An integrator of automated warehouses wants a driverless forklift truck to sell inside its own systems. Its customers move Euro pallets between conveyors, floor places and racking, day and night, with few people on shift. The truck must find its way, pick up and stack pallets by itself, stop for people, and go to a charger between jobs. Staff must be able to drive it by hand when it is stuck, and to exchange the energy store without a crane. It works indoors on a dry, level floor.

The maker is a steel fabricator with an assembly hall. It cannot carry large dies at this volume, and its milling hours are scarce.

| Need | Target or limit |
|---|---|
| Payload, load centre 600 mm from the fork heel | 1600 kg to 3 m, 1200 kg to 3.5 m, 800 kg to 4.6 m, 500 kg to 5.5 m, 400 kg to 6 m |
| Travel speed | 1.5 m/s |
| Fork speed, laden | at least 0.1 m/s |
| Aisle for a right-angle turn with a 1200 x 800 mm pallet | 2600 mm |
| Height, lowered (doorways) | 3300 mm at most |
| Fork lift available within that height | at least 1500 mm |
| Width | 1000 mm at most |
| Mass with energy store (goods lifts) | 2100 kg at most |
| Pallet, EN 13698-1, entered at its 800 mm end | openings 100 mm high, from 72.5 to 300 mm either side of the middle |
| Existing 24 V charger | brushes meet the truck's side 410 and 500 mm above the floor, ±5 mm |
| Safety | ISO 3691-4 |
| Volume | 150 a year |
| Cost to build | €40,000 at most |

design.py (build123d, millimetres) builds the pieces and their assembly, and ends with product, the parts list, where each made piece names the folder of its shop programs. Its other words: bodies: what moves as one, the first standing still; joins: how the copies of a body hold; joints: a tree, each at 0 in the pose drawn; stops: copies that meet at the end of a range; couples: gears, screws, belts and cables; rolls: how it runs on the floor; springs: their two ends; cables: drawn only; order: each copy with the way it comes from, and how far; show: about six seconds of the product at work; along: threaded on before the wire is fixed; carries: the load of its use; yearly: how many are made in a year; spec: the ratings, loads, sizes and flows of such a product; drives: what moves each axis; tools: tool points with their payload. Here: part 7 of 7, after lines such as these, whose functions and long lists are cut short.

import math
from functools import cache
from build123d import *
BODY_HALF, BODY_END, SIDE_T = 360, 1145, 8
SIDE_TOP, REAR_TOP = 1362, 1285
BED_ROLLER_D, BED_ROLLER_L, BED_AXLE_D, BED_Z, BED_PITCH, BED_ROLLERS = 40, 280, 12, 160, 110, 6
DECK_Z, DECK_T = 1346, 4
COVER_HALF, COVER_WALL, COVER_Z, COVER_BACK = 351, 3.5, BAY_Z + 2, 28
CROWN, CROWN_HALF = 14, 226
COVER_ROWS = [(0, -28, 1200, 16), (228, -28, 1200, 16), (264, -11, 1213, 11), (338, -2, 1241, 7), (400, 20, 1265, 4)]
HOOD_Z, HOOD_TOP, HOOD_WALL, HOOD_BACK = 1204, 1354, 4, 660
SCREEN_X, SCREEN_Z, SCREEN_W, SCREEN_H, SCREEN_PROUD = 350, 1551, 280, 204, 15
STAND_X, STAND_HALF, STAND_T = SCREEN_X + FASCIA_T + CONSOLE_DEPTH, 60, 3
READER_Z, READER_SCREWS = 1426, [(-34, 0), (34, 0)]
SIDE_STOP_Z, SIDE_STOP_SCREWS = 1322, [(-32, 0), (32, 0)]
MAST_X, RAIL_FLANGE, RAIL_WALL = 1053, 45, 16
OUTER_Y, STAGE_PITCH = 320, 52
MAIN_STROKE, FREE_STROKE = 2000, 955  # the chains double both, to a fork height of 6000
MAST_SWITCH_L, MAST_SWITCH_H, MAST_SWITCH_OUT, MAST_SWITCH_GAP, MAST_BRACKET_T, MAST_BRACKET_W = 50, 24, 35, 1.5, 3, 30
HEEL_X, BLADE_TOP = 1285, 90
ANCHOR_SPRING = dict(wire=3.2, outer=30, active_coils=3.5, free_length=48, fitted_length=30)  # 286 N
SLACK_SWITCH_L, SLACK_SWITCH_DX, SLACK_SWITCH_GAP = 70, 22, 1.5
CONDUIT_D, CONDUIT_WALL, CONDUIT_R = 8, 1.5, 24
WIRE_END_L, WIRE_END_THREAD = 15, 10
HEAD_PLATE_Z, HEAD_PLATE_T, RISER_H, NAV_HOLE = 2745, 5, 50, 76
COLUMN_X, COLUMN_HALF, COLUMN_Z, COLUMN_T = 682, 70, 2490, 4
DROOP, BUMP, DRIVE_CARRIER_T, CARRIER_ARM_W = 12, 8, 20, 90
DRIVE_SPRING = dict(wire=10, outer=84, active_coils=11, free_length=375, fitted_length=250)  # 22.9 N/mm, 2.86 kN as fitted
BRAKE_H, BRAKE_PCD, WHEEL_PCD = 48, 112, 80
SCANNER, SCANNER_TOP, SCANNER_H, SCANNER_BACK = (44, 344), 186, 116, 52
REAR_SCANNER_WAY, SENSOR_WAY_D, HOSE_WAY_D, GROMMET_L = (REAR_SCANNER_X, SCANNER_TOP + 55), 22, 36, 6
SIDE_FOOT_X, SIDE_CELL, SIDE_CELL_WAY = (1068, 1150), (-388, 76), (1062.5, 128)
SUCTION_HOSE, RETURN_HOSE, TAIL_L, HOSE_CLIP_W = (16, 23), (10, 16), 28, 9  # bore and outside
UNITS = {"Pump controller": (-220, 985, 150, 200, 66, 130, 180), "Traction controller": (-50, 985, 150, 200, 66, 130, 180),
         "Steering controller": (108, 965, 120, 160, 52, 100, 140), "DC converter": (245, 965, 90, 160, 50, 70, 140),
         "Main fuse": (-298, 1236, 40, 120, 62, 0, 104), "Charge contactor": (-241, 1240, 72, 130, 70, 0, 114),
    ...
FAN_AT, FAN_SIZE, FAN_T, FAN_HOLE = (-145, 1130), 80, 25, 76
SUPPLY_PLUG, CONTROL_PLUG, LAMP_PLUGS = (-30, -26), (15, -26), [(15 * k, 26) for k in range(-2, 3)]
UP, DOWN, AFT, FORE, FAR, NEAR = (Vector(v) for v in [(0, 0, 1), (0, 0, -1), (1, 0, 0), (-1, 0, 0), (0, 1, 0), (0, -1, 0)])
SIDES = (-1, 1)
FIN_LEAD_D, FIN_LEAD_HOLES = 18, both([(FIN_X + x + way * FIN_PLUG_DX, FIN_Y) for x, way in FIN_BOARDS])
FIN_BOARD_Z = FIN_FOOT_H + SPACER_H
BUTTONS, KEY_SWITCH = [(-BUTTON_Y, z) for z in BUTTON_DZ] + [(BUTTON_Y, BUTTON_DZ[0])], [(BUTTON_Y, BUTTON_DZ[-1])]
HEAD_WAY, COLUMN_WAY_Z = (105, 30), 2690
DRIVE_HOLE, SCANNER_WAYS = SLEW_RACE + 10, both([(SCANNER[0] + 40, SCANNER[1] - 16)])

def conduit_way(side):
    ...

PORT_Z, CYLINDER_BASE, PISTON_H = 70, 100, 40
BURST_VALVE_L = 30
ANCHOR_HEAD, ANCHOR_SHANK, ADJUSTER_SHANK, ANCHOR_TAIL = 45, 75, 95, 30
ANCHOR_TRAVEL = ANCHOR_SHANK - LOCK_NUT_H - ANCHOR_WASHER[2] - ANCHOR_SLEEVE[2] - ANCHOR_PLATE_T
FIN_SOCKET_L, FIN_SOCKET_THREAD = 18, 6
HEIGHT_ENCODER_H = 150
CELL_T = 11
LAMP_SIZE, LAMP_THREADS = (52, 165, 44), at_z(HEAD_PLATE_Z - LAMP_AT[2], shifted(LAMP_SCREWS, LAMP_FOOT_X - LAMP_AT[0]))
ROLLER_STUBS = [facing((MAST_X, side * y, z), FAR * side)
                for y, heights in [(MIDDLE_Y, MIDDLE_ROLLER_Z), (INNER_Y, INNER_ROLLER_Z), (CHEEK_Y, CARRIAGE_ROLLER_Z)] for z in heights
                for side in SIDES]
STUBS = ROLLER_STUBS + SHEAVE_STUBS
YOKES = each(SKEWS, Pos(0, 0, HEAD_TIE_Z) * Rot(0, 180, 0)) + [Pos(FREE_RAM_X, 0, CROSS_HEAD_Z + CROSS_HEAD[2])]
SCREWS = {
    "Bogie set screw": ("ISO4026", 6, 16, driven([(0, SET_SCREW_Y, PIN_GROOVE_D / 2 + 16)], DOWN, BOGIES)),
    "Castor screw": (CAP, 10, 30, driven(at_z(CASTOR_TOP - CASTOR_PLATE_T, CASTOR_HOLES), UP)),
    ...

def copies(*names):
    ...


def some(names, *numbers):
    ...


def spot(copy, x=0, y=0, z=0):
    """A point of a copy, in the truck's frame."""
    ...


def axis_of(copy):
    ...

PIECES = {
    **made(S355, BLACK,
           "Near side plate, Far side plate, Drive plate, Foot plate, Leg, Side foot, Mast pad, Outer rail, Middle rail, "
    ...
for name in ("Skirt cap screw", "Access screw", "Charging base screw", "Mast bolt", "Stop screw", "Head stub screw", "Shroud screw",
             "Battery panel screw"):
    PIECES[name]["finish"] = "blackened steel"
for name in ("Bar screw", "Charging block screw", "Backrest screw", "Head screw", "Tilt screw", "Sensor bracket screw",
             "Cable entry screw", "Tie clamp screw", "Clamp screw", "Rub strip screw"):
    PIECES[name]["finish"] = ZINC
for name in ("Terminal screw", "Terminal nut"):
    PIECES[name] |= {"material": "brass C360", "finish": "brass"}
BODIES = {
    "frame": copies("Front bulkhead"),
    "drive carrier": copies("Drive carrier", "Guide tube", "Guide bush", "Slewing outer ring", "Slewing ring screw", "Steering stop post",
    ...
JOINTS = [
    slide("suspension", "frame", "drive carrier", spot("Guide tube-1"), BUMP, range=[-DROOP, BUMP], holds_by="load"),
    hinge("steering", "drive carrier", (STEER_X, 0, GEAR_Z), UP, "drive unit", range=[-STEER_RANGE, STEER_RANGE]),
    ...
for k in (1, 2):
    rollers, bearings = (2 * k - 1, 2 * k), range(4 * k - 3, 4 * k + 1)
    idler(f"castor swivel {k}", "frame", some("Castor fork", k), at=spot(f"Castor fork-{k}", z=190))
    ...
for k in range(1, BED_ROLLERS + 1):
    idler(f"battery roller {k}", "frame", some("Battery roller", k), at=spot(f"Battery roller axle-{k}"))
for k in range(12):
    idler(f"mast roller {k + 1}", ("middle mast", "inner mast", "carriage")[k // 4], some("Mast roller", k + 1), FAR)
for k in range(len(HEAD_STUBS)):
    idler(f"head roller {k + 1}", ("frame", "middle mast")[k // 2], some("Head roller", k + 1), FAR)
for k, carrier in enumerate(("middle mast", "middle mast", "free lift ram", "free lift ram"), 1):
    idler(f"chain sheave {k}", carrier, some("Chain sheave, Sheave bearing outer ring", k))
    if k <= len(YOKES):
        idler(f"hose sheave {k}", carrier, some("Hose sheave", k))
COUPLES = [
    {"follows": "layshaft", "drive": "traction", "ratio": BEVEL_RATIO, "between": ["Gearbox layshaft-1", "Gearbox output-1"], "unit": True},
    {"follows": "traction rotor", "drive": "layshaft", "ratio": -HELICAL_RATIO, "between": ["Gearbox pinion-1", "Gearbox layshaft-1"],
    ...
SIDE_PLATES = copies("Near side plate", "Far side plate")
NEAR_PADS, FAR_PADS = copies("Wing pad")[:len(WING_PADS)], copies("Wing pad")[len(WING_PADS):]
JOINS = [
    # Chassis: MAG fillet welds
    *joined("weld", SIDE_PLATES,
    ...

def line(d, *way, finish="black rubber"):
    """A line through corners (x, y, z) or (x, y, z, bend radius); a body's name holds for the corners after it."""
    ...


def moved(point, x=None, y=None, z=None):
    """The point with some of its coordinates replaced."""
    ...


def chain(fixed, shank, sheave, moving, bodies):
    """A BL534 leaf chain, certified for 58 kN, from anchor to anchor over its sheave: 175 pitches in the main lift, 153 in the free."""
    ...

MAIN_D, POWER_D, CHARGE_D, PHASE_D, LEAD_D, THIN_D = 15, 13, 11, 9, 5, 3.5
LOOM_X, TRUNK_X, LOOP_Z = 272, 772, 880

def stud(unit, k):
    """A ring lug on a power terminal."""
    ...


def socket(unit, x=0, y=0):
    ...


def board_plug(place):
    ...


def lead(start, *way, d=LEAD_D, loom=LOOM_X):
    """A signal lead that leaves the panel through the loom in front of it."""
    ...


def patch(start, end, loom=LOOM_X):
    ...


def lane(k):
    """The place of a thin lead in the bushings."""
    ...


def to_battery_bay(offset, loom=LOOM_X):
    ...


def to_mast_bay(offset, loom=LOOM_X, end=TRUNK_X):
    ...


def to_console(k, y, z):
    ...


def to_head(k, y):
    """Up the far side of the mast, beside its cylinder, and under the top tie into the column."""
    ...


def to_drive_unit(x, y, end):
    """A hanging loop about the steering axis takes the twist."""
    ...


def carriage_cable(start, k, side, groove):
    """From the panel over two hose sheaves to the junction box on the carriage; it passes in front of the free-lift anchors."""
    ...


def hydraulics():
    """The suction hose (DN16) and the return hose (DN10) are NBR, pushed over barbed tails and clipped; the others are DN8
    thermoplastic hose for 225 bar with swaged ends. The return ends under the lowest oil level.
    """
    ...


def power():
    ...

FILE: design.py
def signals():
    computer, safety, traction, steering = "Vehicle computer", "Safety controller", "Traction controller", "Steering controller"
    # Control supply, CAN bus, drive enable and contactor coils
    cables = [patch(stud("DC converter", k), end, LOOM_X + 6)
              for k, end in ((3, stud(computer, 0)), (3, socket(safety, 0, -36)), (1, socket("Radio", 0, -30)),
                             (1, board_plug(SUPPLY_PLUG)), (1, spot("Fan-1", -36, -26, FAN_T)))]
    cables += [patch(a, b) for a, b in (
        (socket(computer, -27, -4), socket(steering, -14)), (socket(steering, 14), socket(traction, -20)),
        (socket(traction, 20), socket("Pump controller", -20)),
        (socket(computer, -27, 4), socket(safety, 38, 12)), (socket(computer, -21, 4), socket("Radio", 0, 30)),
        (socket(computer, -21, -4), board_plug(CONTROL_PLUG)),
        (socket(safety, 22, 36), socket("Charge contactor")), (socket(computer, -15, -4), socket("Sounder")),
        (socket(safety, 38, 36), socket("Line contactor")), (socket(safety, 30, 36), socket("Safety contactor")),
        (socket(safety, 38, 24), socket("Precharge relay")), (socket(safety, 38, -36), socket(traction, -12)),
        (socket(safety, 38, -26), socket("Pump controller", 16)), (socket(safety, 26, -26), socket(steering, 5)))]
    # Drive bay
    for x, y, end in ((-2, 5, spot("Brake body-1", 52, 0, BRAKE_H)), (8, -5, spot("Traction encoder-1", 0, -14, 30))):
        cables.append(lead(socket(traction, x), moved(socket(traction, x), x=LOOM_X, z=LOOP_Z + 20), *to_drive_unit(9, y, end)))
    for start, body, end in ((socket(steering, -5), "drive carrier", spot("Steering encoder-1", z=30)),
                             (socket("Pump controller", -8), "frame", spot("Valve block-1", -30, 102, 32)),
                             (socket("Pump controller", 4), "frame", spot("Valve block-1", 44, 82, 32))):
        cables.append(lead(start, moved(start, x=LOOM_X, z=905), moved(end, z=830), body, end))
    # The safety controller's own channels of speed, steering angle and load, and its switch in the lowering valve's return
    loom = LOOM_X - 24
    cables.append(lead(socket(safety, 14, -26), (loom, 60, LOOP_Z + 20), *to_drive_unit(16, 0, spot("Traction encoder-1", 14, 0, 30)),
                       loom=loom))
    for x, body, end in ((4, "drive carrier", spot("Centre switch-1", z=50)), (-6, "frame", spot("Valve block-1", 36, 82, 32)),
                         (-16, "frame", spot("Valve block-1", -40, 102, 32)), (-26, "drive carrier", spot("Steering encoder-1", 0, 14, 30))):
        cables.append(lead(socket(safety, x, -26), (loom, end.Y, 905), moved(end, z=830), body, end, loom=loom))
    # The hand controller's commands, and its enabling switch
    for start, y in ((socket(computer, 21, 4), -3), (socket(safety, 38, 0), 3)):
        cables.append(patch(start, spot("Hand controller-1", 45, y, 25), LOOM_X + 8))
    switch = spot("Hatch switch-1", 0, -13, 7)
    cables.append(lead(socket(safety, -24, 36), (LOOM_X - 80, 210, 1200), moved(switch, y=60, z=1000), switch + UP * 80, switch))
    for k, (x, y) in enumerate(SCANNER_WAYS):
        cables.append(lead(socket(safety, 26 - 60 * k, -36), (LOOM_X - 50, y, 1180), (x, y, 1000), (x, y, SCANNER_TOP)))
    # Console and fins
    back = SCREEN_X + 30
    cables += [lead(socket(computer, -15, 4), *to_console(22, 0, SCREEN_Z), (back, 0, SCREEN_Z)),
               lead(socket(computer, -9, 4), *to_console(12, 3, READER_Z), (STAND_X, 3, READER_Z))]
    for k, side in enumerate(SIDES):
        cables.append(lead(socket(safety, 12 * k, 36), *to_console(21 + 2 * k, 9 * side, SCREEN_Z), (back + 10, 9 * side, SCREEN_Z),
                           spot(f"Emergency stop body-{k + 1}", z=-40), d=THIN_D))
    cables += [line(THIN_D, (back + 2, 0.6 * y, SCREEN_Z + z), (back + 6, y, SCREEN_Z + z)) for y, z in BUTTONS[1:]]
    # The key switch's supply contact and its mode contacts, and the reset button under the near stop button
    for start, k, y, drop, end in ((socket("Battery guard", -3), 20, 15, 6, "Key switch-1"),
                                   (socket(safety, -12, 36), 24, 19, 0, "Key switch-1"),
                                   (socket(safety, -12, 0), 7, -15, 6, "Push button-1")):
        cables.append(lead(start, *to_console(k, y, SCREEN_Z - drop), (back + 10, y, SCREEN_Z - drop), spot(end, z=-36), d=THIN_D))
    for k, (x, y) in enumerate(FIN_LEAD_HOLES):
        cables.append(lead(board_plug(LAMP_PLUGS[k]), *to_battery_bay(lane((10, 11, 13, 14)[k])), (x, y, DECK_Z - 60),
                           (x, y, HOOD_TOP - FIN_SOCKET_L)))
        cables.append(line(THIN_D, (x, y, HOOD_TOP + 1), (x, y, HOOD_TOP + FIN_BOARD_Z)))
    # Mast bay
    (x, z), y = REAR_SCANNER_WAY, OUTER_Y + 12
    cables.append(lead(socket(safety, -12, 12), *to_mast_bay(lane(4)), (TRUNK_X, y, 950), (x, y, 400), (x, y, z), (x, BODY_HALF + 40, z),
                       (x, BODY_HALF + 40, SCANNER_TOP)))
    for k, side in enumerate(SIDES):
        end = Vector(MAST_X, side * (OUTER_Y + 14), SIDE_STOP_Z - 23)
        cables.append(lead(socket(safety, 12 * k, 12), *to_mast_bay(lane(5 + 4 * k)), moved(end, x=TRUNK_X, z=REAR_TOP - 7),
                           moved(end, z=REAR_TOP - 7), end))
    way, cell = Vector(SIDE_CELL_WAY[0], -y, SIDE_CELL_WAY[1]), spot("Photocell-3", 16.5, 0, CELL_T / 2)
    cables.append(lead(socket(safety, 24, 12), *to_mast_bay(lane(0)), (TRUNK_X, -y, 800), way + UP * 150, way, moved(cell, z=way.Z), cell,
                       d=THIN_D))
    for start, k, end in ((socket(computer, 15, -4), 1, spot("Height encoder-1", -34, -10, 19)),
                          (socket(safety, -36, 0), 2, spot("Height encoder-1", -34, 0, 19)),
                          (socket(safety, -24, 0), 3, spot("Mast switch-1", z=MAST_SWITCH_L))):
        cables.append(lead(start, *to_mast_bay(lane(k)), (TRUNK_X + 18, end.Y, 900), moved(end, x=TRUNK_X + 18), end))
    near, far = spot("Chain switch-1", 60, 0, 75), spot("Chain switch-2", -45, 0, 75)
    wire = spot("Height encoder-1", z=HEIGHT_ENCODER_H)
    cables += [lead(socket(safety, 12, 0), *to_mast_bay(lane(8)), moved(near, x=TRUNK_X, z=REAR_TOP + 25), moved(near, z=REAR_TOP + 60),
                    near, spot("Chain switch-1", z=66), spot("Chain switch-1", z=50), d=THIN_D),
               lead(socket(safety, 0, 0), *to_mast_bay(lane(19)), moved(far, z=REAR_TOP + 60), far, spot("Chain switch-2", z=66),
                    spot("Chain switch-2", z=50), d=THIN_D),
               line(1, wire, "carriage", spot("Draw wire end-1", z=WIRE_END_L), finish="stainless steel")]
    # Sensor head
    way, scanner = spot("Head plate-1", *HEAD_WAY), spot("Navigation scanner-1", 44, 25, 30)
    tilted, down, lamp = spot("Tilted scanner body-1", 30, 10, -72), spot("Downward sensor-1"), spot("Spot lamp-1", LAMP_SIZE[0] / 2, 50)
    cables += [lead(socket(computer, -3, 4), *to_head(3, 18), moved(way, z=COLUMN_WAY_Z), moved(way, z=scanner.Z), scanner),
               lead(socket(computer, 3, 4), *to_head(2, 10), (tilted.X + 70, 10, COLUMN_WAY_Z), tilted + AFT * 45, tilted),
               lead(socket(computer, 9, 4), *to_head(1, 0), moved(down, z=COLUMN_WAY_Z), down),
               lead(board_plug(LAMP_PLUGS[4]), *to_head(0, -12), (COLUMN_X - 30, -12, COLUMN_WAY_Z), (500, -50, HEAD_PLATE_Z - 10),
                    lamp + AFT * 50 + UP * 20, lamp)]
    # Carriage
    start, camera = spot("Junction box-1", 42, 0, 15), spot("Pallet camera-1", -30, 0, 33)
    cables.append(line(LEAD_D, "carriage", start, moved(camera, z=start.Z), camera))
    for k, side in enumerate(SIDES, 1):
        start, cell = spot("Junction box-1", 10, 30 * side, 15), spot(f"Photocell-{k}", -16.5, 0, 2)
        mouth, *bends = [spot(f"Fork blade-{k}", *corner) for corner in conduit_way(side)]
        cables.append(line(THIN_D, "carriage", start, moved(start, y=mouth.Y), moved(mouth, z=start.Z),
                           *[(*corner, CONDUIT_R) for corner in bends], cell))
        start, switch = spot("Junction box-1", -10, 30 * side, 15), spot(f"Slack chain switch-{k}", z=SLACK_SWITCH_L)
        cables.append(line(THIN_D, "carriage", start, moved(start, y=switch.Y), moved(switch + UP * 25, x=start.X), switch + UP * 25, switch))
    return cables


# Supply rails
#   Battery rail, 24 V 320 A: battery, 320 A connector, 355 A main fuse, on to the line contactor and the charge fuse. Cables 70 mm2.
#   Drive rail, 24 V 300 A: line and safety contactors in series, 350 A each, to the pump and traction controllers and, through
#     a 50 A fuse, to the steering controller. The minus cable joins the three; the frame carries no current.
#     All three take 255 A at their rated loads. They share a limit of 300 A over CAN: steering comes first, then the pump;
#     traction has its peak only while the pump stands.
#   Charge rail, 24 V 120 A: charging bars, brass studs, both poles through the 200 A charge contactor, the plus on through the
#     160 A charge fuse to the battery rail. Cables 35 mm2. The safety controller closes the contactor only when the truck stands
#     docked, and a stop button opens it. If its mirror contact doesn't follow, the truck stays in the dock and sounds its alarm.
#   Control rail, 24 V 12 A: from ahead of the main fuse through a 20 A fuse, the battery guard and the DC converter to the
#     computer, safety controller, radio, fan and lamp driver board, on two-core leads. Sensors are fed through their own leads.
#     The key switch works the guard, which also opens at 80% discharge; turning the key then gives ten minutes to dock.
#   Precharge: from the guard through its relay and resistor to the drive rail, before the contactors close.
# Loads
#   Pump motor, 160 A, 250 A peak: pump controller, two cables of 50 mm2.
#   Lowering valve: fed by the pump controller and returned through the safety controller, so that either shuts it.
#   Traction motor, 75 A, 200 A peak: traction controller, three cables of 25 mm2 through the steering loop.
#   Brake, 1.3 A: the traction controller's brake output, one lead.
#   Steering motor, 20 A, 45 A peak: steering controller, three wires of 6 mm2.
#   Traction encoder, steering encoder, pressure sensor, height encoder: one channel to its motor controller (the height's to
#     the computer), the other to the safety controller, a lead each. With them it switches the scanners' fields, watches speed
#     and standstill, and holds the truck to its load chart.
#   Four stop buttons, three safety scanners, hatch switch, centre switch, mast switch, two chain switches: safety
#     controller, a lead each. It drops both contactors, whose mirror contacts it reads, and the wired enables of all three
#     controllers; that sets the brake and shuts the lowering valve.
#   Key switch's two mode contacts, hand controller's two-channel enabling switch, reset button: safety controller, a lead each.
#     Only with the key at manual and the enabling switch held does it mute the scanners' fields, and it then holds the truck to
#     0.3 m/s. After a stop button or a change of mode nothing starts until the reset button is pressed and let go.
#   Navigation scanner, tilted scanner, downward sensor, screen with its three push buttons, card reader, hand controller's
#     commands, radio, sounder: computer, a lead each.
#   Pallet camera: junction box, then three sheathed cables over the hose sheaves: supply
#     and Ethernet to the computer, the others' signals to the safety controller. A slack chain, of the free or the main lift, stops
#     lowering and travel only, so the pump can take it up. With the ram home the forks still hang on their chains.
#   Four fin lamp boards, 30 mA each, and spot lamp, 0.5 A: lamp driver board, a two-core lead each.
CABLES = [
    *[chain(f"Chain anchor-{k}", ANCHOR_SHANK, k, k + 2, ("frame", "middle mast", "inner mast")) for k in (1, 2)],
    *[chain(f"Chain adjuster-{k}", ADJUSTER_SHANK, k + 2, k + 4, ("inner mast", "free lift ram", f"chain anchor {k}")) for k in (1, 2)],
    *hydraulics(), *power(), *signals(), carriage_cable(stud("Vehicle computer", 1) + AFT, -1, -1, -1),
    carriage_cable(stud("Vehicle computer", 2) + AFT, 0, -1, 1), carriage_cable(socket("Safety controller", 36, -12), 1, 1, 0),
]


# ---------------------------------------------------------------- order of assembly
def put(what, way=None, travel=100):
    names = what if isinstance(what, list) else copies(*what.split(", ")) if what[0] != "@" and what[-1].isalpha() else [what]
    return {"put": names, **({"from": way, "travel": travel} if way else {})}


def along_axis(names, travel=60, sense=1):
    """Copies that come in along their own z, one step for each direction."""
    ways = {}
    for copy in names:
        ways.setdefault(tuple(round(v * sense, 6) for v in axis_of(copy)), []).append(copy)
    return [put(members, way, travel) for way, members in ways.items()]


def screws(name, *numbers):
    return along_axis(some(name, *numbers) if numbers else copies(name), SCREWS[name][2] + 5)


def led(what, *path):
    """Copies that go in by several straight moves, listed from their place outward."""
    return {**put(what), "path": list(path)}


def sideways(names, travel=60):
    """A near and a far copy, each from its own side."""
    return [put(copy, FAR * side, travel) for copy, side in zip(names, SIDES)]


def group(name, steps, way=None, travel=100, path=None):
    return [{"group": name, "steps": steps}, {"put": ["@" + name], "path": path} if path else put("@" + name, way, travel)]


def stub_ends(*numbers):
    return along_axis(some("Thrust pad", *numbers), 20) + screws("Pad screw", *numbers)


def fit_rollers(first):
    numbers = range(first, first + 4)
    return [put(some("Mast roller inner ring, Mast roller", k), axis_of(f"Roller stub-{k}"), 30)
            for k in numbers] + along_axis(some("Pad shim", *numbers), 20) + stub_ends(*numbers)


def fit_head_rollers(*numbers):
    steps = []
    for k in numbers:
        way = axis_of(f"Head stub-{k}")
        roller = [put(f"Head stub-{k}"), put(some("Head roller inner ring, Head roller", k), way, 30),
                  put(f"Pad shim-{len(ROLLER_STUBS) + k}", way, 20), *stub_ends(len(STUBS) + k)]
        steps += group(f"head roller {k}", roller, UP, 150) + screws("Head stub screw", 2 * k - 1, 2 * k)
    return steps


def fit_chain_sheave(k):
    way, keepers = axis_of(f"Chain sheave-{k}"), (2 * k - 1, 2 * k)
    steps = [put(f"Chain sheave-{k}"), put(some("Sheave bearing inner ring, Sheave bearing outer ring", k), way, 35)]
    return [*group(f"sheave {k}", steps, way, 32), *stub_ends(12 + k), put(some("Chain keeper", *keepers), way, 32),
            *screws("Chain keeper screw", *keepers)]


def fit_hose_sheave(k):
    cheeks, edgeways = copies("Yoke cheek", "Keeper cheek")[2 * k - 2:2 * k], spot(f"Yoke base-{k}", x=1) - spot(f"Yoke base-{k}")
    way = UP if k == len(YOKES) else edgeways
    return [*group(f"yoke {k}", [put(f"Yoke base-{k}"), put(cheeks, edgeways)], way, 200),
            led(some("Yoke screw", 2 * k - 1, 2 * k), axis_of(f"Yoke base-{k}") * 140, FORE * 300),
            *group(f"hose wheel {k}", [put(f"Hose sheave-{k}"), *along_axis(some("Sheave sleeve", k))], way, 200),
            *screws("Sheave bolt", k), *along_axis(some("Sheave nut", k), 15)]


def fit_anchors(*numbers):
    steps, bolts = [], copies("Chain anchor", "Chain adjuster")
    for k in numbers:
        steps += group(f"anchor {k}", [put(bolts[k - 1]), put(f"Anchor lock nut-{k}", DOWN, 95)], UP, 85)
    return steps + along_axis(some("Anchor nut", *numbers), 31) + along_axis(some("Anchor pin", *numbers), 25)


def fit_sprung_anchors():
    return [put(some("Chain anchor", 5, 6), UP, 110), put("Anchor sleeve", DOWN, 75), put("Anchor spring", DOWN, 75),
            put("Anchor washer", DOWN, 50), put(some("Anchor lock nut", 5, 6), DOWN, 45), put(some("Anchor nut", 5, 6), DOWN, 35),
            *along_axis(some("Anchor pin", 5, 6), 25), put("Slack chain switch", UP, 60), put("Slack switch nut", UP, 25)]


def fit_bogie(k):
    steps = [put(f"Bogie plate-{2 * k - 1}")]
    for n in (2 * k - 1, 2 * k):
        bearings = [put(some("Load bearing inner ring, Load bearing outer ring", 2 * n - 1 + end), FAR * side, 20)
                    for end, side in enumerate(SIDES)]
        steps += group(f"roller {n}",
                       [put(f"Load roller-{n}"), *bearings, put(f"Roller axle-{n}", FAR),
                        *sideways(some("Roller shim", 2 * n - 1, 2 * n), 20)], FAR, 20)
    return group(f"bogie {k}", steps + [put(f"Bogie plate-{2 * k}", FAR, 20)], UP) + [put(f"Bogie pin-{k}", FAR * SIDES[k - 1], 130)]


def fork(k):
    return [put(f"Fork blade-{k}"), *sideways(some("Fork shank", 2 * k - 1, 2 * k)), *sideways(some("Fork tip", 2 * k - 1, 2 * k)),
            put(copies("Near conduit", "Far conduit")[k - 1], DOWN, 250)]


def fit_scanner(k):
    steps = [put(some("Safety scanner, Safety scanner window", k)), put(f"Scanner bracket-{k}", UP),
             *screws("Scanner screw", *range(4 * k - 3, 4 * k + 1))]
    return group(f"scanner {k}", steps, FAR * SIDES[k - 1], 200)


def fit_fin(k):
    boards, spacers = (2 * k - 1, 2 * k), (2 * k + 3, 2 * k + 4)
    shell = group(f"fin shell {k}", [put(f"Fin-{k}"), put(f"Front lens-{k}", FORE), put(f"Rear lens-{k}", AFT, 120)], UP, 30)
    return group(f"fin {k}",
                 [put(f"Fin foot-{k}"), put(some("Board spacer", *spacers), UP), put(some("Fin lamp board", *boards), UP),
                  *screws("Board screw", *spacers), put(some("Fin socket", *boards), DOWN, 20), *shell], UP, 30)


CHASSIS = [
    put("Front bulkhead"), put("Battery floor", AFT), put("Rear bulkhead", AFT), put("Battery guide", FAR, 700), put("Panel lug", UP, 450),
    put("Foot plate", AFT), put("Leg", AFT, 450), put("Leg brace, Leg tie", AFT),
    put("Drive plate", FORE), put("Guard post", FORE, 200), put("Skirt post", UP, 200), put("Scanner guard", FORE, 500),
    *sideways(SIDE_PLATES), put("Deck", UP), put("Mast pad", UP), put("Cover rail", FORE),
    *sideways(copies("Side foot", "Rear scanner guard")), put("Stabiliser pad", DOWN)]
DRIVE_CARRIER = [put("Drive carrier"), put("Guide tube, Steering block", UP), put(some("Guide bush", 1, 3), DOWN),
                 put(some("Guide bush", 2, 4), UP)]
GEARBOX = [put("Gearbox housing, Gearbox pinion, Gearbox layshaft, Gearbox output"), put("Drive wheel hub, Drive tyre", NEAR, 170),
           *screws("Wheel screw")]
TRACTION_MOTOR = [
    put("Traction motor stator, Traction motor rotor"), put("Brake body, Brake disc", UP), *screws("Brake screw"),
    put("Traction encoder", UP), *screws("Encoder screw", 1, 2)]
STEERING = [
    put("Steering bracket"), put("Steering reducer, Steering output shaft, Steering sun gear", UP), *screws("Reducer screw"),
    put("Steering motor stator, Steering motor rotor", UP), *screws("Steering motor screw"), put("Steering encoder", UP),
    *screws("Encoder screw", 3, 4),
    put("Pinion key", spot("Pinion key-1", x=1) - spot("Pinion key-1"), 60), put("Steering pinion", DOWN), put("Pinion washer", DOWN),
    *screws("Pinion screw")]
PANEL = [
    put("Electrical panel"), put(", ".join(UNITS), FORE), *screws("Unit screw"), put("Fan", FORE), *screws("Fan screw"),
    put("DIN rail", FORE), *screws("DIN rail screw"), put("Safety controller, Radio", FORE),
    put(some("Board spacer", 1, 2, 3, 4), FORE), put("Lamp driver board", FORE), *screws("Board screw", 1, 2, 3, 4)]
CONTACTS = [
    put("Charging block"),
    *[step for k in (1, 2)
      for step in group(f"bar {k}", [put(f"Charging bar-{k}"), *screws("Terminal screw", k), put(f"Terminal nut-{k}", FAR)], NEAR)],
    *screws("Bar screw"), put("Charging base", FAR),
    put(some("Terminal nut", 3, 4), FAR),
    put(some("Washer", 1, 2), NEAR), *screws("Charging block screw")]
CARRIAGE = [
    *group("near fork", fork(1)), put("Carriage apron", UP, 600), *group("far fork", fork(2), FAR, 300),
    put("Carriage low beam", FORE), put("Carriage cheek", FORE, 150), put("Carriage top beam", UP, 200),
    *sideways(copies("Carriage end plate")), put("Anchor plate", FORE, 200),
    *along_axis(some("Roller stub", 9, 10, 11, 12)), *fit_rollers(9), put("Draw wire end", DOWN, 20), *fit_sprung_anchors(),
    led("Pallet camera", FORE * 10, DOWN * 250), *screws("Camera screw"), put("Junction box", FORE, 200),
    *screws("Junction box screw"), *along_axis(copies("Conduit bush"), 10), put(some("Photocell", 1, 2), DOWN),
    *screws("Photocell screw", 1, 2, 3, 4)]
INNER_STAGE = [
    put("Inner rail-1"), put("Inner foot, Cylinder collar, Inner bridge", FAR), put("Inner rail-2", FAR), put("Line lug", FORE),
    *along_axis(some("Roller stub", 5, 6, 7, 8)), *sideways(some("Track bar", 3, 4)),
    *fit_rollers(5), put("Line spacer", FORE), put("Line clip", FORE), *screws("Line clip screw"),
    *group("carriage", CARRIAGE, DOWN, 700), put("Stop block", UP), *screws("Stop screw"),
    put("Free lift barrel, Free lift ram", UP, 2600), *screws("Free lift barrel screw"), *along_axis(["Burst valve-3"], 20),
    *fit_anchors(3, 4, 7, 8),
    *group("cross head", [put("Cross head"), *along_axis(some("Roller stub", 15, 16)), *fit_chain_sheave(3), *fit_chain_sheave(4)], UP,
           1300), *screws("Cross head screw"), *fit_hose_sheave(3),
    put("Keeper tube", UP), *screws("Keeper bolt"), put("Keeper nut", FAR, 20), put("Hose clamp-3", FORE), *screws("Clamp screw", 5, 6)]
MIDDLE_STAGE = [
    put("Middle head"), put("Middle rail", AFT), put("Middle foot, Middle tie", FORE),
    *[step for k in (1, 2)
      for step in group(f"ram bracket {k}",
                        [put(f"Ram bracket-{k}"), put(f"Sheave hanger-{k}", DOWN), *along_axis(some("Roller stub", 12 + k))], FORE)],
    *along_axis(some("Roller stub", 1, 2, 3, 4)), *sideways(some("Track bar", 1, 2)), *fit_rollers(1),
    *group("inner stage", INNER_STAGE, UP, 2750), *fit_head_rollers(3, 4), put("Rub strip", FORE), put("Rub strip sleeve", UP, 20),
    *screws("Rub strip screw"),
    *fit_hose_sheave(1), *fit_hose_sheave(2), *fit_chain_sheave(1), *fit_chain_sheave(2)]
MAST = [
    put("Mast sole"), put("Outer rail", UP), put("Top tie, Wrap tie", FORE, 200), *sideways(copies("Cylinder bracket")),
    *sideways(copies("Mast lug")), *sideways(copies("Steady lug")),
    put("Cable clip-1", FORE), put("Cable clip-2", NEAR), *screws("Cable clip screw"),
    *sideways(copies("Tie clamp")), *screws("Tie clamp screw"), put("Mast switch bracket", UP), *screws("Mast switch screw"),
    *group("mast switch", [put("Mast switch"), *along_axis(["Mast switch nut-2"])], FORE, 40), *along_axis(["Mast switch nut-1"], 35, -1),
    *fit_anchors(1, 2), put("Chain switch bracket", UP), *screws("Chain switch screw"),
    *[step for k in (1, 2)
      for step in group(f"chain switch {k}", [put(f"Chain switch-{k}"), *along_axis(some("Chain switch nut", 2 * k))],
                        axis_of(f"Chain switch-{k}"), 20)],
    *along_axis(some("Chain switch nut", 1, 3), 20, -1),
    *[put(some("Main cylinder barrel, Main cylinder ram", k), UP, 2650) for k in (1, 2)], *screws("Barrel screw"),
    *along_axis(some("Burst valve", 1, 2)),
    *[step for k, side in enumerate(SIDES, 1)
      for step in group(f"steady {k}", [put(f"Steady bolt-{k}"), put(f"Steady nut-{k}", NEAR * side, 40)], FAR * side, 40)],
    *group("middle stage", MIDDLE_STAGE, UP, 2750), *fit_head_rollers(1, 2), *screws("Ram screw"), put(some("Hose clamp", 1, 2), FORE),
    *screws("Clamp screw", 1, 2, 3, 4)]
HEAD = [
    put("Column front"), *sideways(copies("Head cheek")), put("Head flange", UP), put("Head plate", UP), put("Scanner riser", UP),
    put("Sensor grommet-5", UP), put("Shell post", UP), *screws("Post screw"), put("Navigation scanner, Navigation scanner window", UP),
    *screws("Navigation screw"), put("Cable entry", FORE, 350), *screws("Cable entry screw"),
    *group("downward sensor", [put("Sensor bracket"), put("Downward sensor", DOWN), *screws("Sensor screw")], FORE, 350),
    *screws("Sensor bracket screw"),
    put("Tilted scanner body, Tilted scanner window", FORE, 250), *screws("Tilt screw"), put("Spot lamp, Spot lamp foot", DOWN),
    *screws("Lamp screw"),
    put("Head strap", DOWN), *screws("Head strap screw"), put("Head shell", UP, 200), *screws("Shell screw")]
FASCIA = [
    put("Console fascia"), put("Touchscreen, Touchscreen glass", FORE), *screws("Display screw"), put("Push button, Key switch", FORE),
    *[put(some("Emergency stop body, Emergency stop button", k), FORE) for k in (1, 2)], put("Button nut", AFT)]
SCREEN = [
    put("Stand side-1"), put("Stand foot", FAR), put("Stand front", FORE), put("Stand back", FAR, 130), put("Stand side-2", FAR),
    put("Console housing", FORE), *screws("Console screw"),
    *group("fascia", FASCIA, FORE), *screws("Fascia screw"), put("Card reader", FORE), *screws("Reader screw")]

OUT_IN_FRONT = FORE * 500
# Each weldment is coated before anything is fitted to it. Chains, hoses and cables have no steps; they are laid before their
# clamps are drawn tight and the covers go on
ORDER = [
    *group("chassis", CHASSIS), put("Cover pin", UP, 30), *fit_bogie(1), *fit_bogie(2), *screws("Bogie set screw"),
    led(["Hose grommet-1"] + some("Sensor grommet", 1, 2), UP * 30, OUT_IN_FRONT), led(some("Hose grommet", 2, 3), FORE * 30, DOWN * 160),
    *sideways(some("Sensor grommet", 3, 4)),
    *[put(some("Battery roller axle, Battery roller", k + 1), DOWN, 180) for k in range(BED_ROLLERS)], *screws("Battery roller screw"),
    put("Shoulder screw", AFT, 30),
    put("Castor shim", DOWN, 270), *[put(some("Castor plate, Castor fork, Castor wheel", k), DOWN, 260) for k in (1, 2)],
    led(some("Castor screw", 2, 4, 5, 7), DOWN * 35, NEAR * 15, DOWN * 270),
    led(some("Castor screw", 1, 3, 6, 8), DOWN * 35, FAR * 15, DOWN * 270),
    *fit_scanner(1), *fit_scanner(2), led("Scanner bracket screw", UP * 50, OUT_IN_FRONT),
    *group("rear scanner",
           [put(some("Safety scanner, Safety scanner window", 3)), put("Scanner carrier", NEAR), *screws("Rear scanner screw")], FAR, 130),
    *screws("Carrier screw"),
    *group("shroud", [put("Scanner shroud"), put("Shroud cap", UP)], FAR, 130), *screws("Shroud screw"), put("Photocell-3", NEAR),
    *screws("Photocell screw", 5, 6),
    put("Cable saddle", FAR, 30), *screws("Saddle screw"),
    *group("contacts", CONTACTS, NEAR), *screws("Charging base screw"), put("Terminal lug", FAR, 15),
    put(some("Terminal nut", 5, 6), FAR, 12),
    *group("panel", PANEL, path=[FORE * 20, DOWN * 220, OUT_IN_FRONT]), *screws("Electrical panel screw"),
    led(some("Grommet", 1, 2), FORE * 130, DOWN * 220, OUT_IN_FRONT), put("Grommet-3", AFT),
    put("Valve block", FORE, 500), *screws("Valve screw"), put("Tank shelf", FORE, 500), *screws("Shelf screw"),
    # The studs are long enough for their nuts to catch over the free springs; studs and nuts are set with thread locker.
    *group("carrier", DRIVE_CARRIER, FORE, 500), led("Guide pillar", UP * 300, OUT_IN_FRONT), led("Pillar stud", UP * 320, OUT_IN_FRONT),
    led("Drive spring", UP * 420, OUT_IN_FRONT),
    *[led(name, UP * 160, OUT_IN_FRONT) for name in ("Spring cap", "Pillar washer", "Pillar nut")],
    led("Slewing outer ring, Slewing inner ring", UP * 30, OUT_IN_FRONT), led("Slewing ring screw", UP * 70, OUT_IN_FRONT),
    *group("gearbox", GEARBOX, DOWN, 340),
    led("Steering gear", UP * 35, OUT_IN_FRONT), led("Steering gear screw", UP * 80, OUT_IN_FRONT),
    led("Steering stop pin", UP * 40, OUT_IN_FRONT),
    led("Steering stop post", UP * 400, OUT_IN_FRONT), led("Steering stop", UP * 330, OUT_IN_FRONT),
    led("Steering stop screw", UP * 430, OUT_IN_FRONT),
    *group("pump", [put("Pump bracket"), put("Pump motor, Gear pump", UP, 120), *screws("Pump screw"), put("Pump fitting", FAR, 20)],
           path=[FORE * 10, FAR * 36, OUT_IN_FRONT]),
    led("Pump bracket screw", FORE * 175, UP * 330, OUT_IN_FRONT),
    *group("tank", [put("Oil tank"), put("Tank seal", NEAR), put("Suction fitting, Return fitting", NEAR), put("Breather cap", UP)],
           path=[FORE * 10, UP * 20, NEAR * 58, OUT_IN_FRONT]),
    *group("strap", [put("Tank strap"), put("Tank pad", AFT)], FORE, 500), *screws("Strap screw"),
    *along_axis(copies("Suction hose clip", "Return hose clip"), TAIL_L),
    *group("traction motor", TRACTION_MOTOR, path=[UP * 60, OUT_IN_FRONT]), led("Motor screw", UP * 330, OUT_IN_FRONT),
    *group("steering", STEERING, path=[[0, 0, 90], [-300, 0, 0]]), put("Bracket washer", UP, 30), *screws("Steering bracket screw"),
    *group("centre switch",
           [put("Switch bracket"), put("Centre switch", UP), put("Centre switch nut-1", DOWN, 30), put("Centre switch nut-2", UP)],
           path=[UP * 20, FORE * 300]), *screws("Switch bracket screw"),
    *group("plug", [put("Battery plug, Battery plug handle"), *screws("Handle screw")], FORE, 60), *screws("Plug screw"),
    put("Lift manifold", AFT), *screws("Manifold screw"),
    put("Height encoder", UP), *screws("Height encoder screw"),
    put("Mast pin", UP), *group("mast", MAST, UP, 1400), led("Sole washer", UP * 1300, NEAR * 800),
    led("Sole bolt", UP * 1300, NEAR * 800), put("Mast shim", UP), *sideways(copies("Mast eccentric")), *screws("Mast bolt"),
    *[put(some("Side stop housing, Side emergency stop button", k), FAR * side) for k, side in zip((1, 2), SIDES)],
    *screws("Side stop screw"),
    *group("backrest", [put("Backrest hoop"), put("Backrest rod", AFT)], AFT), put("Backrest shim", AFT), *screws("Backrest screw"),
    *group("head", HEAD, FORE, 200), *screws("Head screw"),
    put("Hood spacer", UP), put("Hood", UP, 180), *screws("Hood screw"),
    *fit_fin(1), *fit_fin(2), led("Fin screw", DOWN * 350, FAR * 800), *group("screen", SCREEN, UP),
    led("Stand screw", DOWN * 350, FAR * 800),
    # The front cover stands on its pins and swings in under the hood; a straight driver reaches its screws through two holes under the lid.
    {"group": "front cover", "steps": [put("Front cover"), put("Cover block, Cover tongue, Hatch catch, Hatch switch", AFT)]},
    {**led("@front cover", FORE * 2 + UP * 12, FORE * 160),
     "turn": {"at": (COVER_ROWS[0][1] - CROWN, 0, COVER_Z), "axis": NEAR, "angle": 7}},
    *[step for k in (1, 2) for step in group(f"cover screw {k}", [put(f"Cover screw-{k}"), put(f"Washer-{k + 2}", DOWN, 25)], UP, 280)],
    *group("hatch", [put("Hatch"), put("Hatch strike, Hatch switch actuator", AFT)], FORE),
    put("Controller tray", UP), *screws("Tray screw"), led("Sensor grommet-6", FORE * 20, UP * 100), put("Hand controller", UP),
    *group("lid", [put("Lid"), put("Lid magnet, Lid lip", DOWN)], UP, 30),
    put("Battery stop-1", NEAR), *screws("Battery stop screw", 1, 2), put("Battery", FAR, 750), put("Battery stop-2", FAR),
    *screws("Battery stop screw", 3, 4),
    *[step for k, side in zip((1, 2), SIDES)
      for step in group(f"battery panel {k}", [put(f"Battery panel-{k}"), put(some("Panel pin", k, k + 2), DOWN, 20),
                                               put(f"Panel handle-{k}", UP), *screws("Panel handle screw", 2 * k - 1, 2 * k)],
                        path=[[0, 0, 10], [0, side * 120, 0]])],
    *[led(copies("Battery panel screw")[k::2], UP * 20, FAR * side * 100) for k, side in enumerate(SIDES)],
    *sideways([NEAR_PADS, FAR_PADS]), *sideways(copies("Near wing", "Far wing")),
    put("Access panel", NEAR), *screws("Access screw"),

    *[step for k, side in zip((1, 2), SIDES)
      for step in group(f"skirt corner {k}", [put(f"Skirt corner-{k}"), put(f"Skirt cap-{k}", UP)], (FORE + FAR * side).normalized(), 200)],
    put("Skirt centre", FORE), *screws("Skirt screw"), *screws("Skirt cap screw"),
]

# Load chart: fork height and the kg allowed up to it. The safety controller stops the lift at these limits, from its own
# channels of the pressure sensor and the height encoder; the mast switch checks the height and allows only creep speed above
# free lift. With a load at the top of the chart the wheels alone hold the truck on a side slope of 2 to 2.5%; it then leans on a
# stabiliser pad and stands up to 6.5% (400 kg at 6 m) or 9% (1600 kg at 3 m). The give of legs and tyres, the lean and the push of
# the drive's springs are counted. With the full load carried low the wheels alone hold 11%.
LOAD_CHART = {3000: 1600, 3500: 1200, 4600: 800, 5500: 500, 6000: 400}
PAYLOAD_KG, LOAD_CENTRE = max(LOAD_CHART.values()), 600


def spring(copy, sizes, lower, upper):
    return {"copy": copy, "from": [lower, spot(copy)], "to": [upper, spot(copy, z=sizes["fitted_length"])]}


product = {
    "name": "Autonomous warehouse forklift truck (mobile robot stacker)",
    "yearly": 150,
    "pieces": PIECES, "bodies": BODIES, "joins": JOINS, "joints": JOINTS, "couples": COUPLES, "cables": CABLES, "order": ORDER,
    "stops": [
        {"joint": "main lift", "at": 0, "between": ["Main cylinder ram-1", "Main cylinder barrel-1"]},
        {"joint": "main lift", "at": MAIN_STROKE, "between": ["Main cylinder ram-1", "Main cylinder barrel-1"]},
        {"joint": "free lift", "at": 0, "between": ["Free lift ram-1", "Free lift barrel-1"]},
        {"joint": "free lift", "at": FREE_STROKE, "between": ["Free lift ram-1", "Free lift barrel-1"]},
        {"joint": "suspension", "at": -DROOP, "between": ["Drive carrier-1", "Drive plate-1"]},
        {"joint": "suspension", "at": BUMP, "between": ["Guide tube-1", "Spring cap-1"]},
        *[{"joint": f"chain anchor {k}", "at": at, "between": [copy, "Anchor plate-1"]}
          for k in (1, 2) for at, copy in ((0, f"Anchor sleeve-{k}"), (-ANCHOR_TRAVEL, f"Chain anchor-{k + 4}"))]],
    "springs": [spring(f"Drive spring-{k}", DRIVE_SPRING, "drive carrier", "frame") for k in (1, 2)]
    + [spring(f"Anchor spring-{k}", ANCHOR_SPRING, f"chain anchor {k}", "carriage") for k in (1, 2)],
    "rolls": {"along": AFT, "driven_by": "traction",
              "wheels": [["traction", "Drive tyre-1"]] + [[f"castor wheel {k}", f"Castor wheel-{k}"] for k in (1, 2)]
              + [[f"load roller {k}", f"Load roller-{k}"] for k in (1, 2, 3, 4)]},
    # At its rated 3 kW the pump gives 10.6 litres a minute at 140 bar; the peak is the relief valve's 160 bar.
    # With the full load the free lift needs 120 bar at the pump and the main lift 142, so one line moves them in turn.
    "drives": [
        {"joint": "traction", "by": ["Traction motor stator-1", "Traction motor rotor-1"], "rated": 110, "peak": 330, "speed": 750,
         "brake": True},
        {"joint": "steering", "by": ["Steering motor stator-1", "Steering motor rotor-1"], "rated": 200, "peak": 400, "speed": 75},
        {"joint": "main lift", "by": ["Main cylinder barrel-1", "Main cylinder ram-1"], "rated": 44500, "peak": 50800, "speed": 55,
         "brake": True},
        {"joint": "free lift", "by": ["Free lift barrel-1", "Free lift ram-1"], "rated": 46400, "peak": 53000, "speed": 53, "brake": True}],
    "tools": [{"on": "Fork blade-1", "at": [HEEL_X + LOAD_CENTRE, 0, BLADE_TOP], "payload_kg": PAYLOAD_KG}],
    "carries": [{"on": copies("Fork blade"), "newtons": round(PAYLOAD_KG * 9.81)}],
    "show": [{"move": {"traction": 360}, "seconds": 1}, {"move": {"free lift": 100}, "seconds": 0.5},
             {"light": True, "move": {"traction": 0}, "seconds": 1},
             {"move": {"steering": 90}, "seconds": 0.5}, {"move": {"steering": 0}, "seconds": 0.5},
             {"move": {"free lift": FREE_STROKE}, "seconds": 1},
             {"move": {"main lift": MAIN_STROKE}, "seconds": 1.5}, {"move": {"main lift": 0}, "seconds": 1},
             {"move": {"free lift": 0}, "seconds": 1}],
    "spec": {"grams": 1600000, "volts": 24, "watts": 4900,
             "flows": [{"of": "hydraulic oil", "bar": 180, "in": spot(valve, z=BURST_VALVE_L - 2),
                        "out": spot(cylinder, z=CYLINDER_BASE - 4), "bore": 5}
                       for valve, cylinder in zip(copies("Burst valve"), copies("Main cylinder barrel", "Free lift barrel"))]},
}
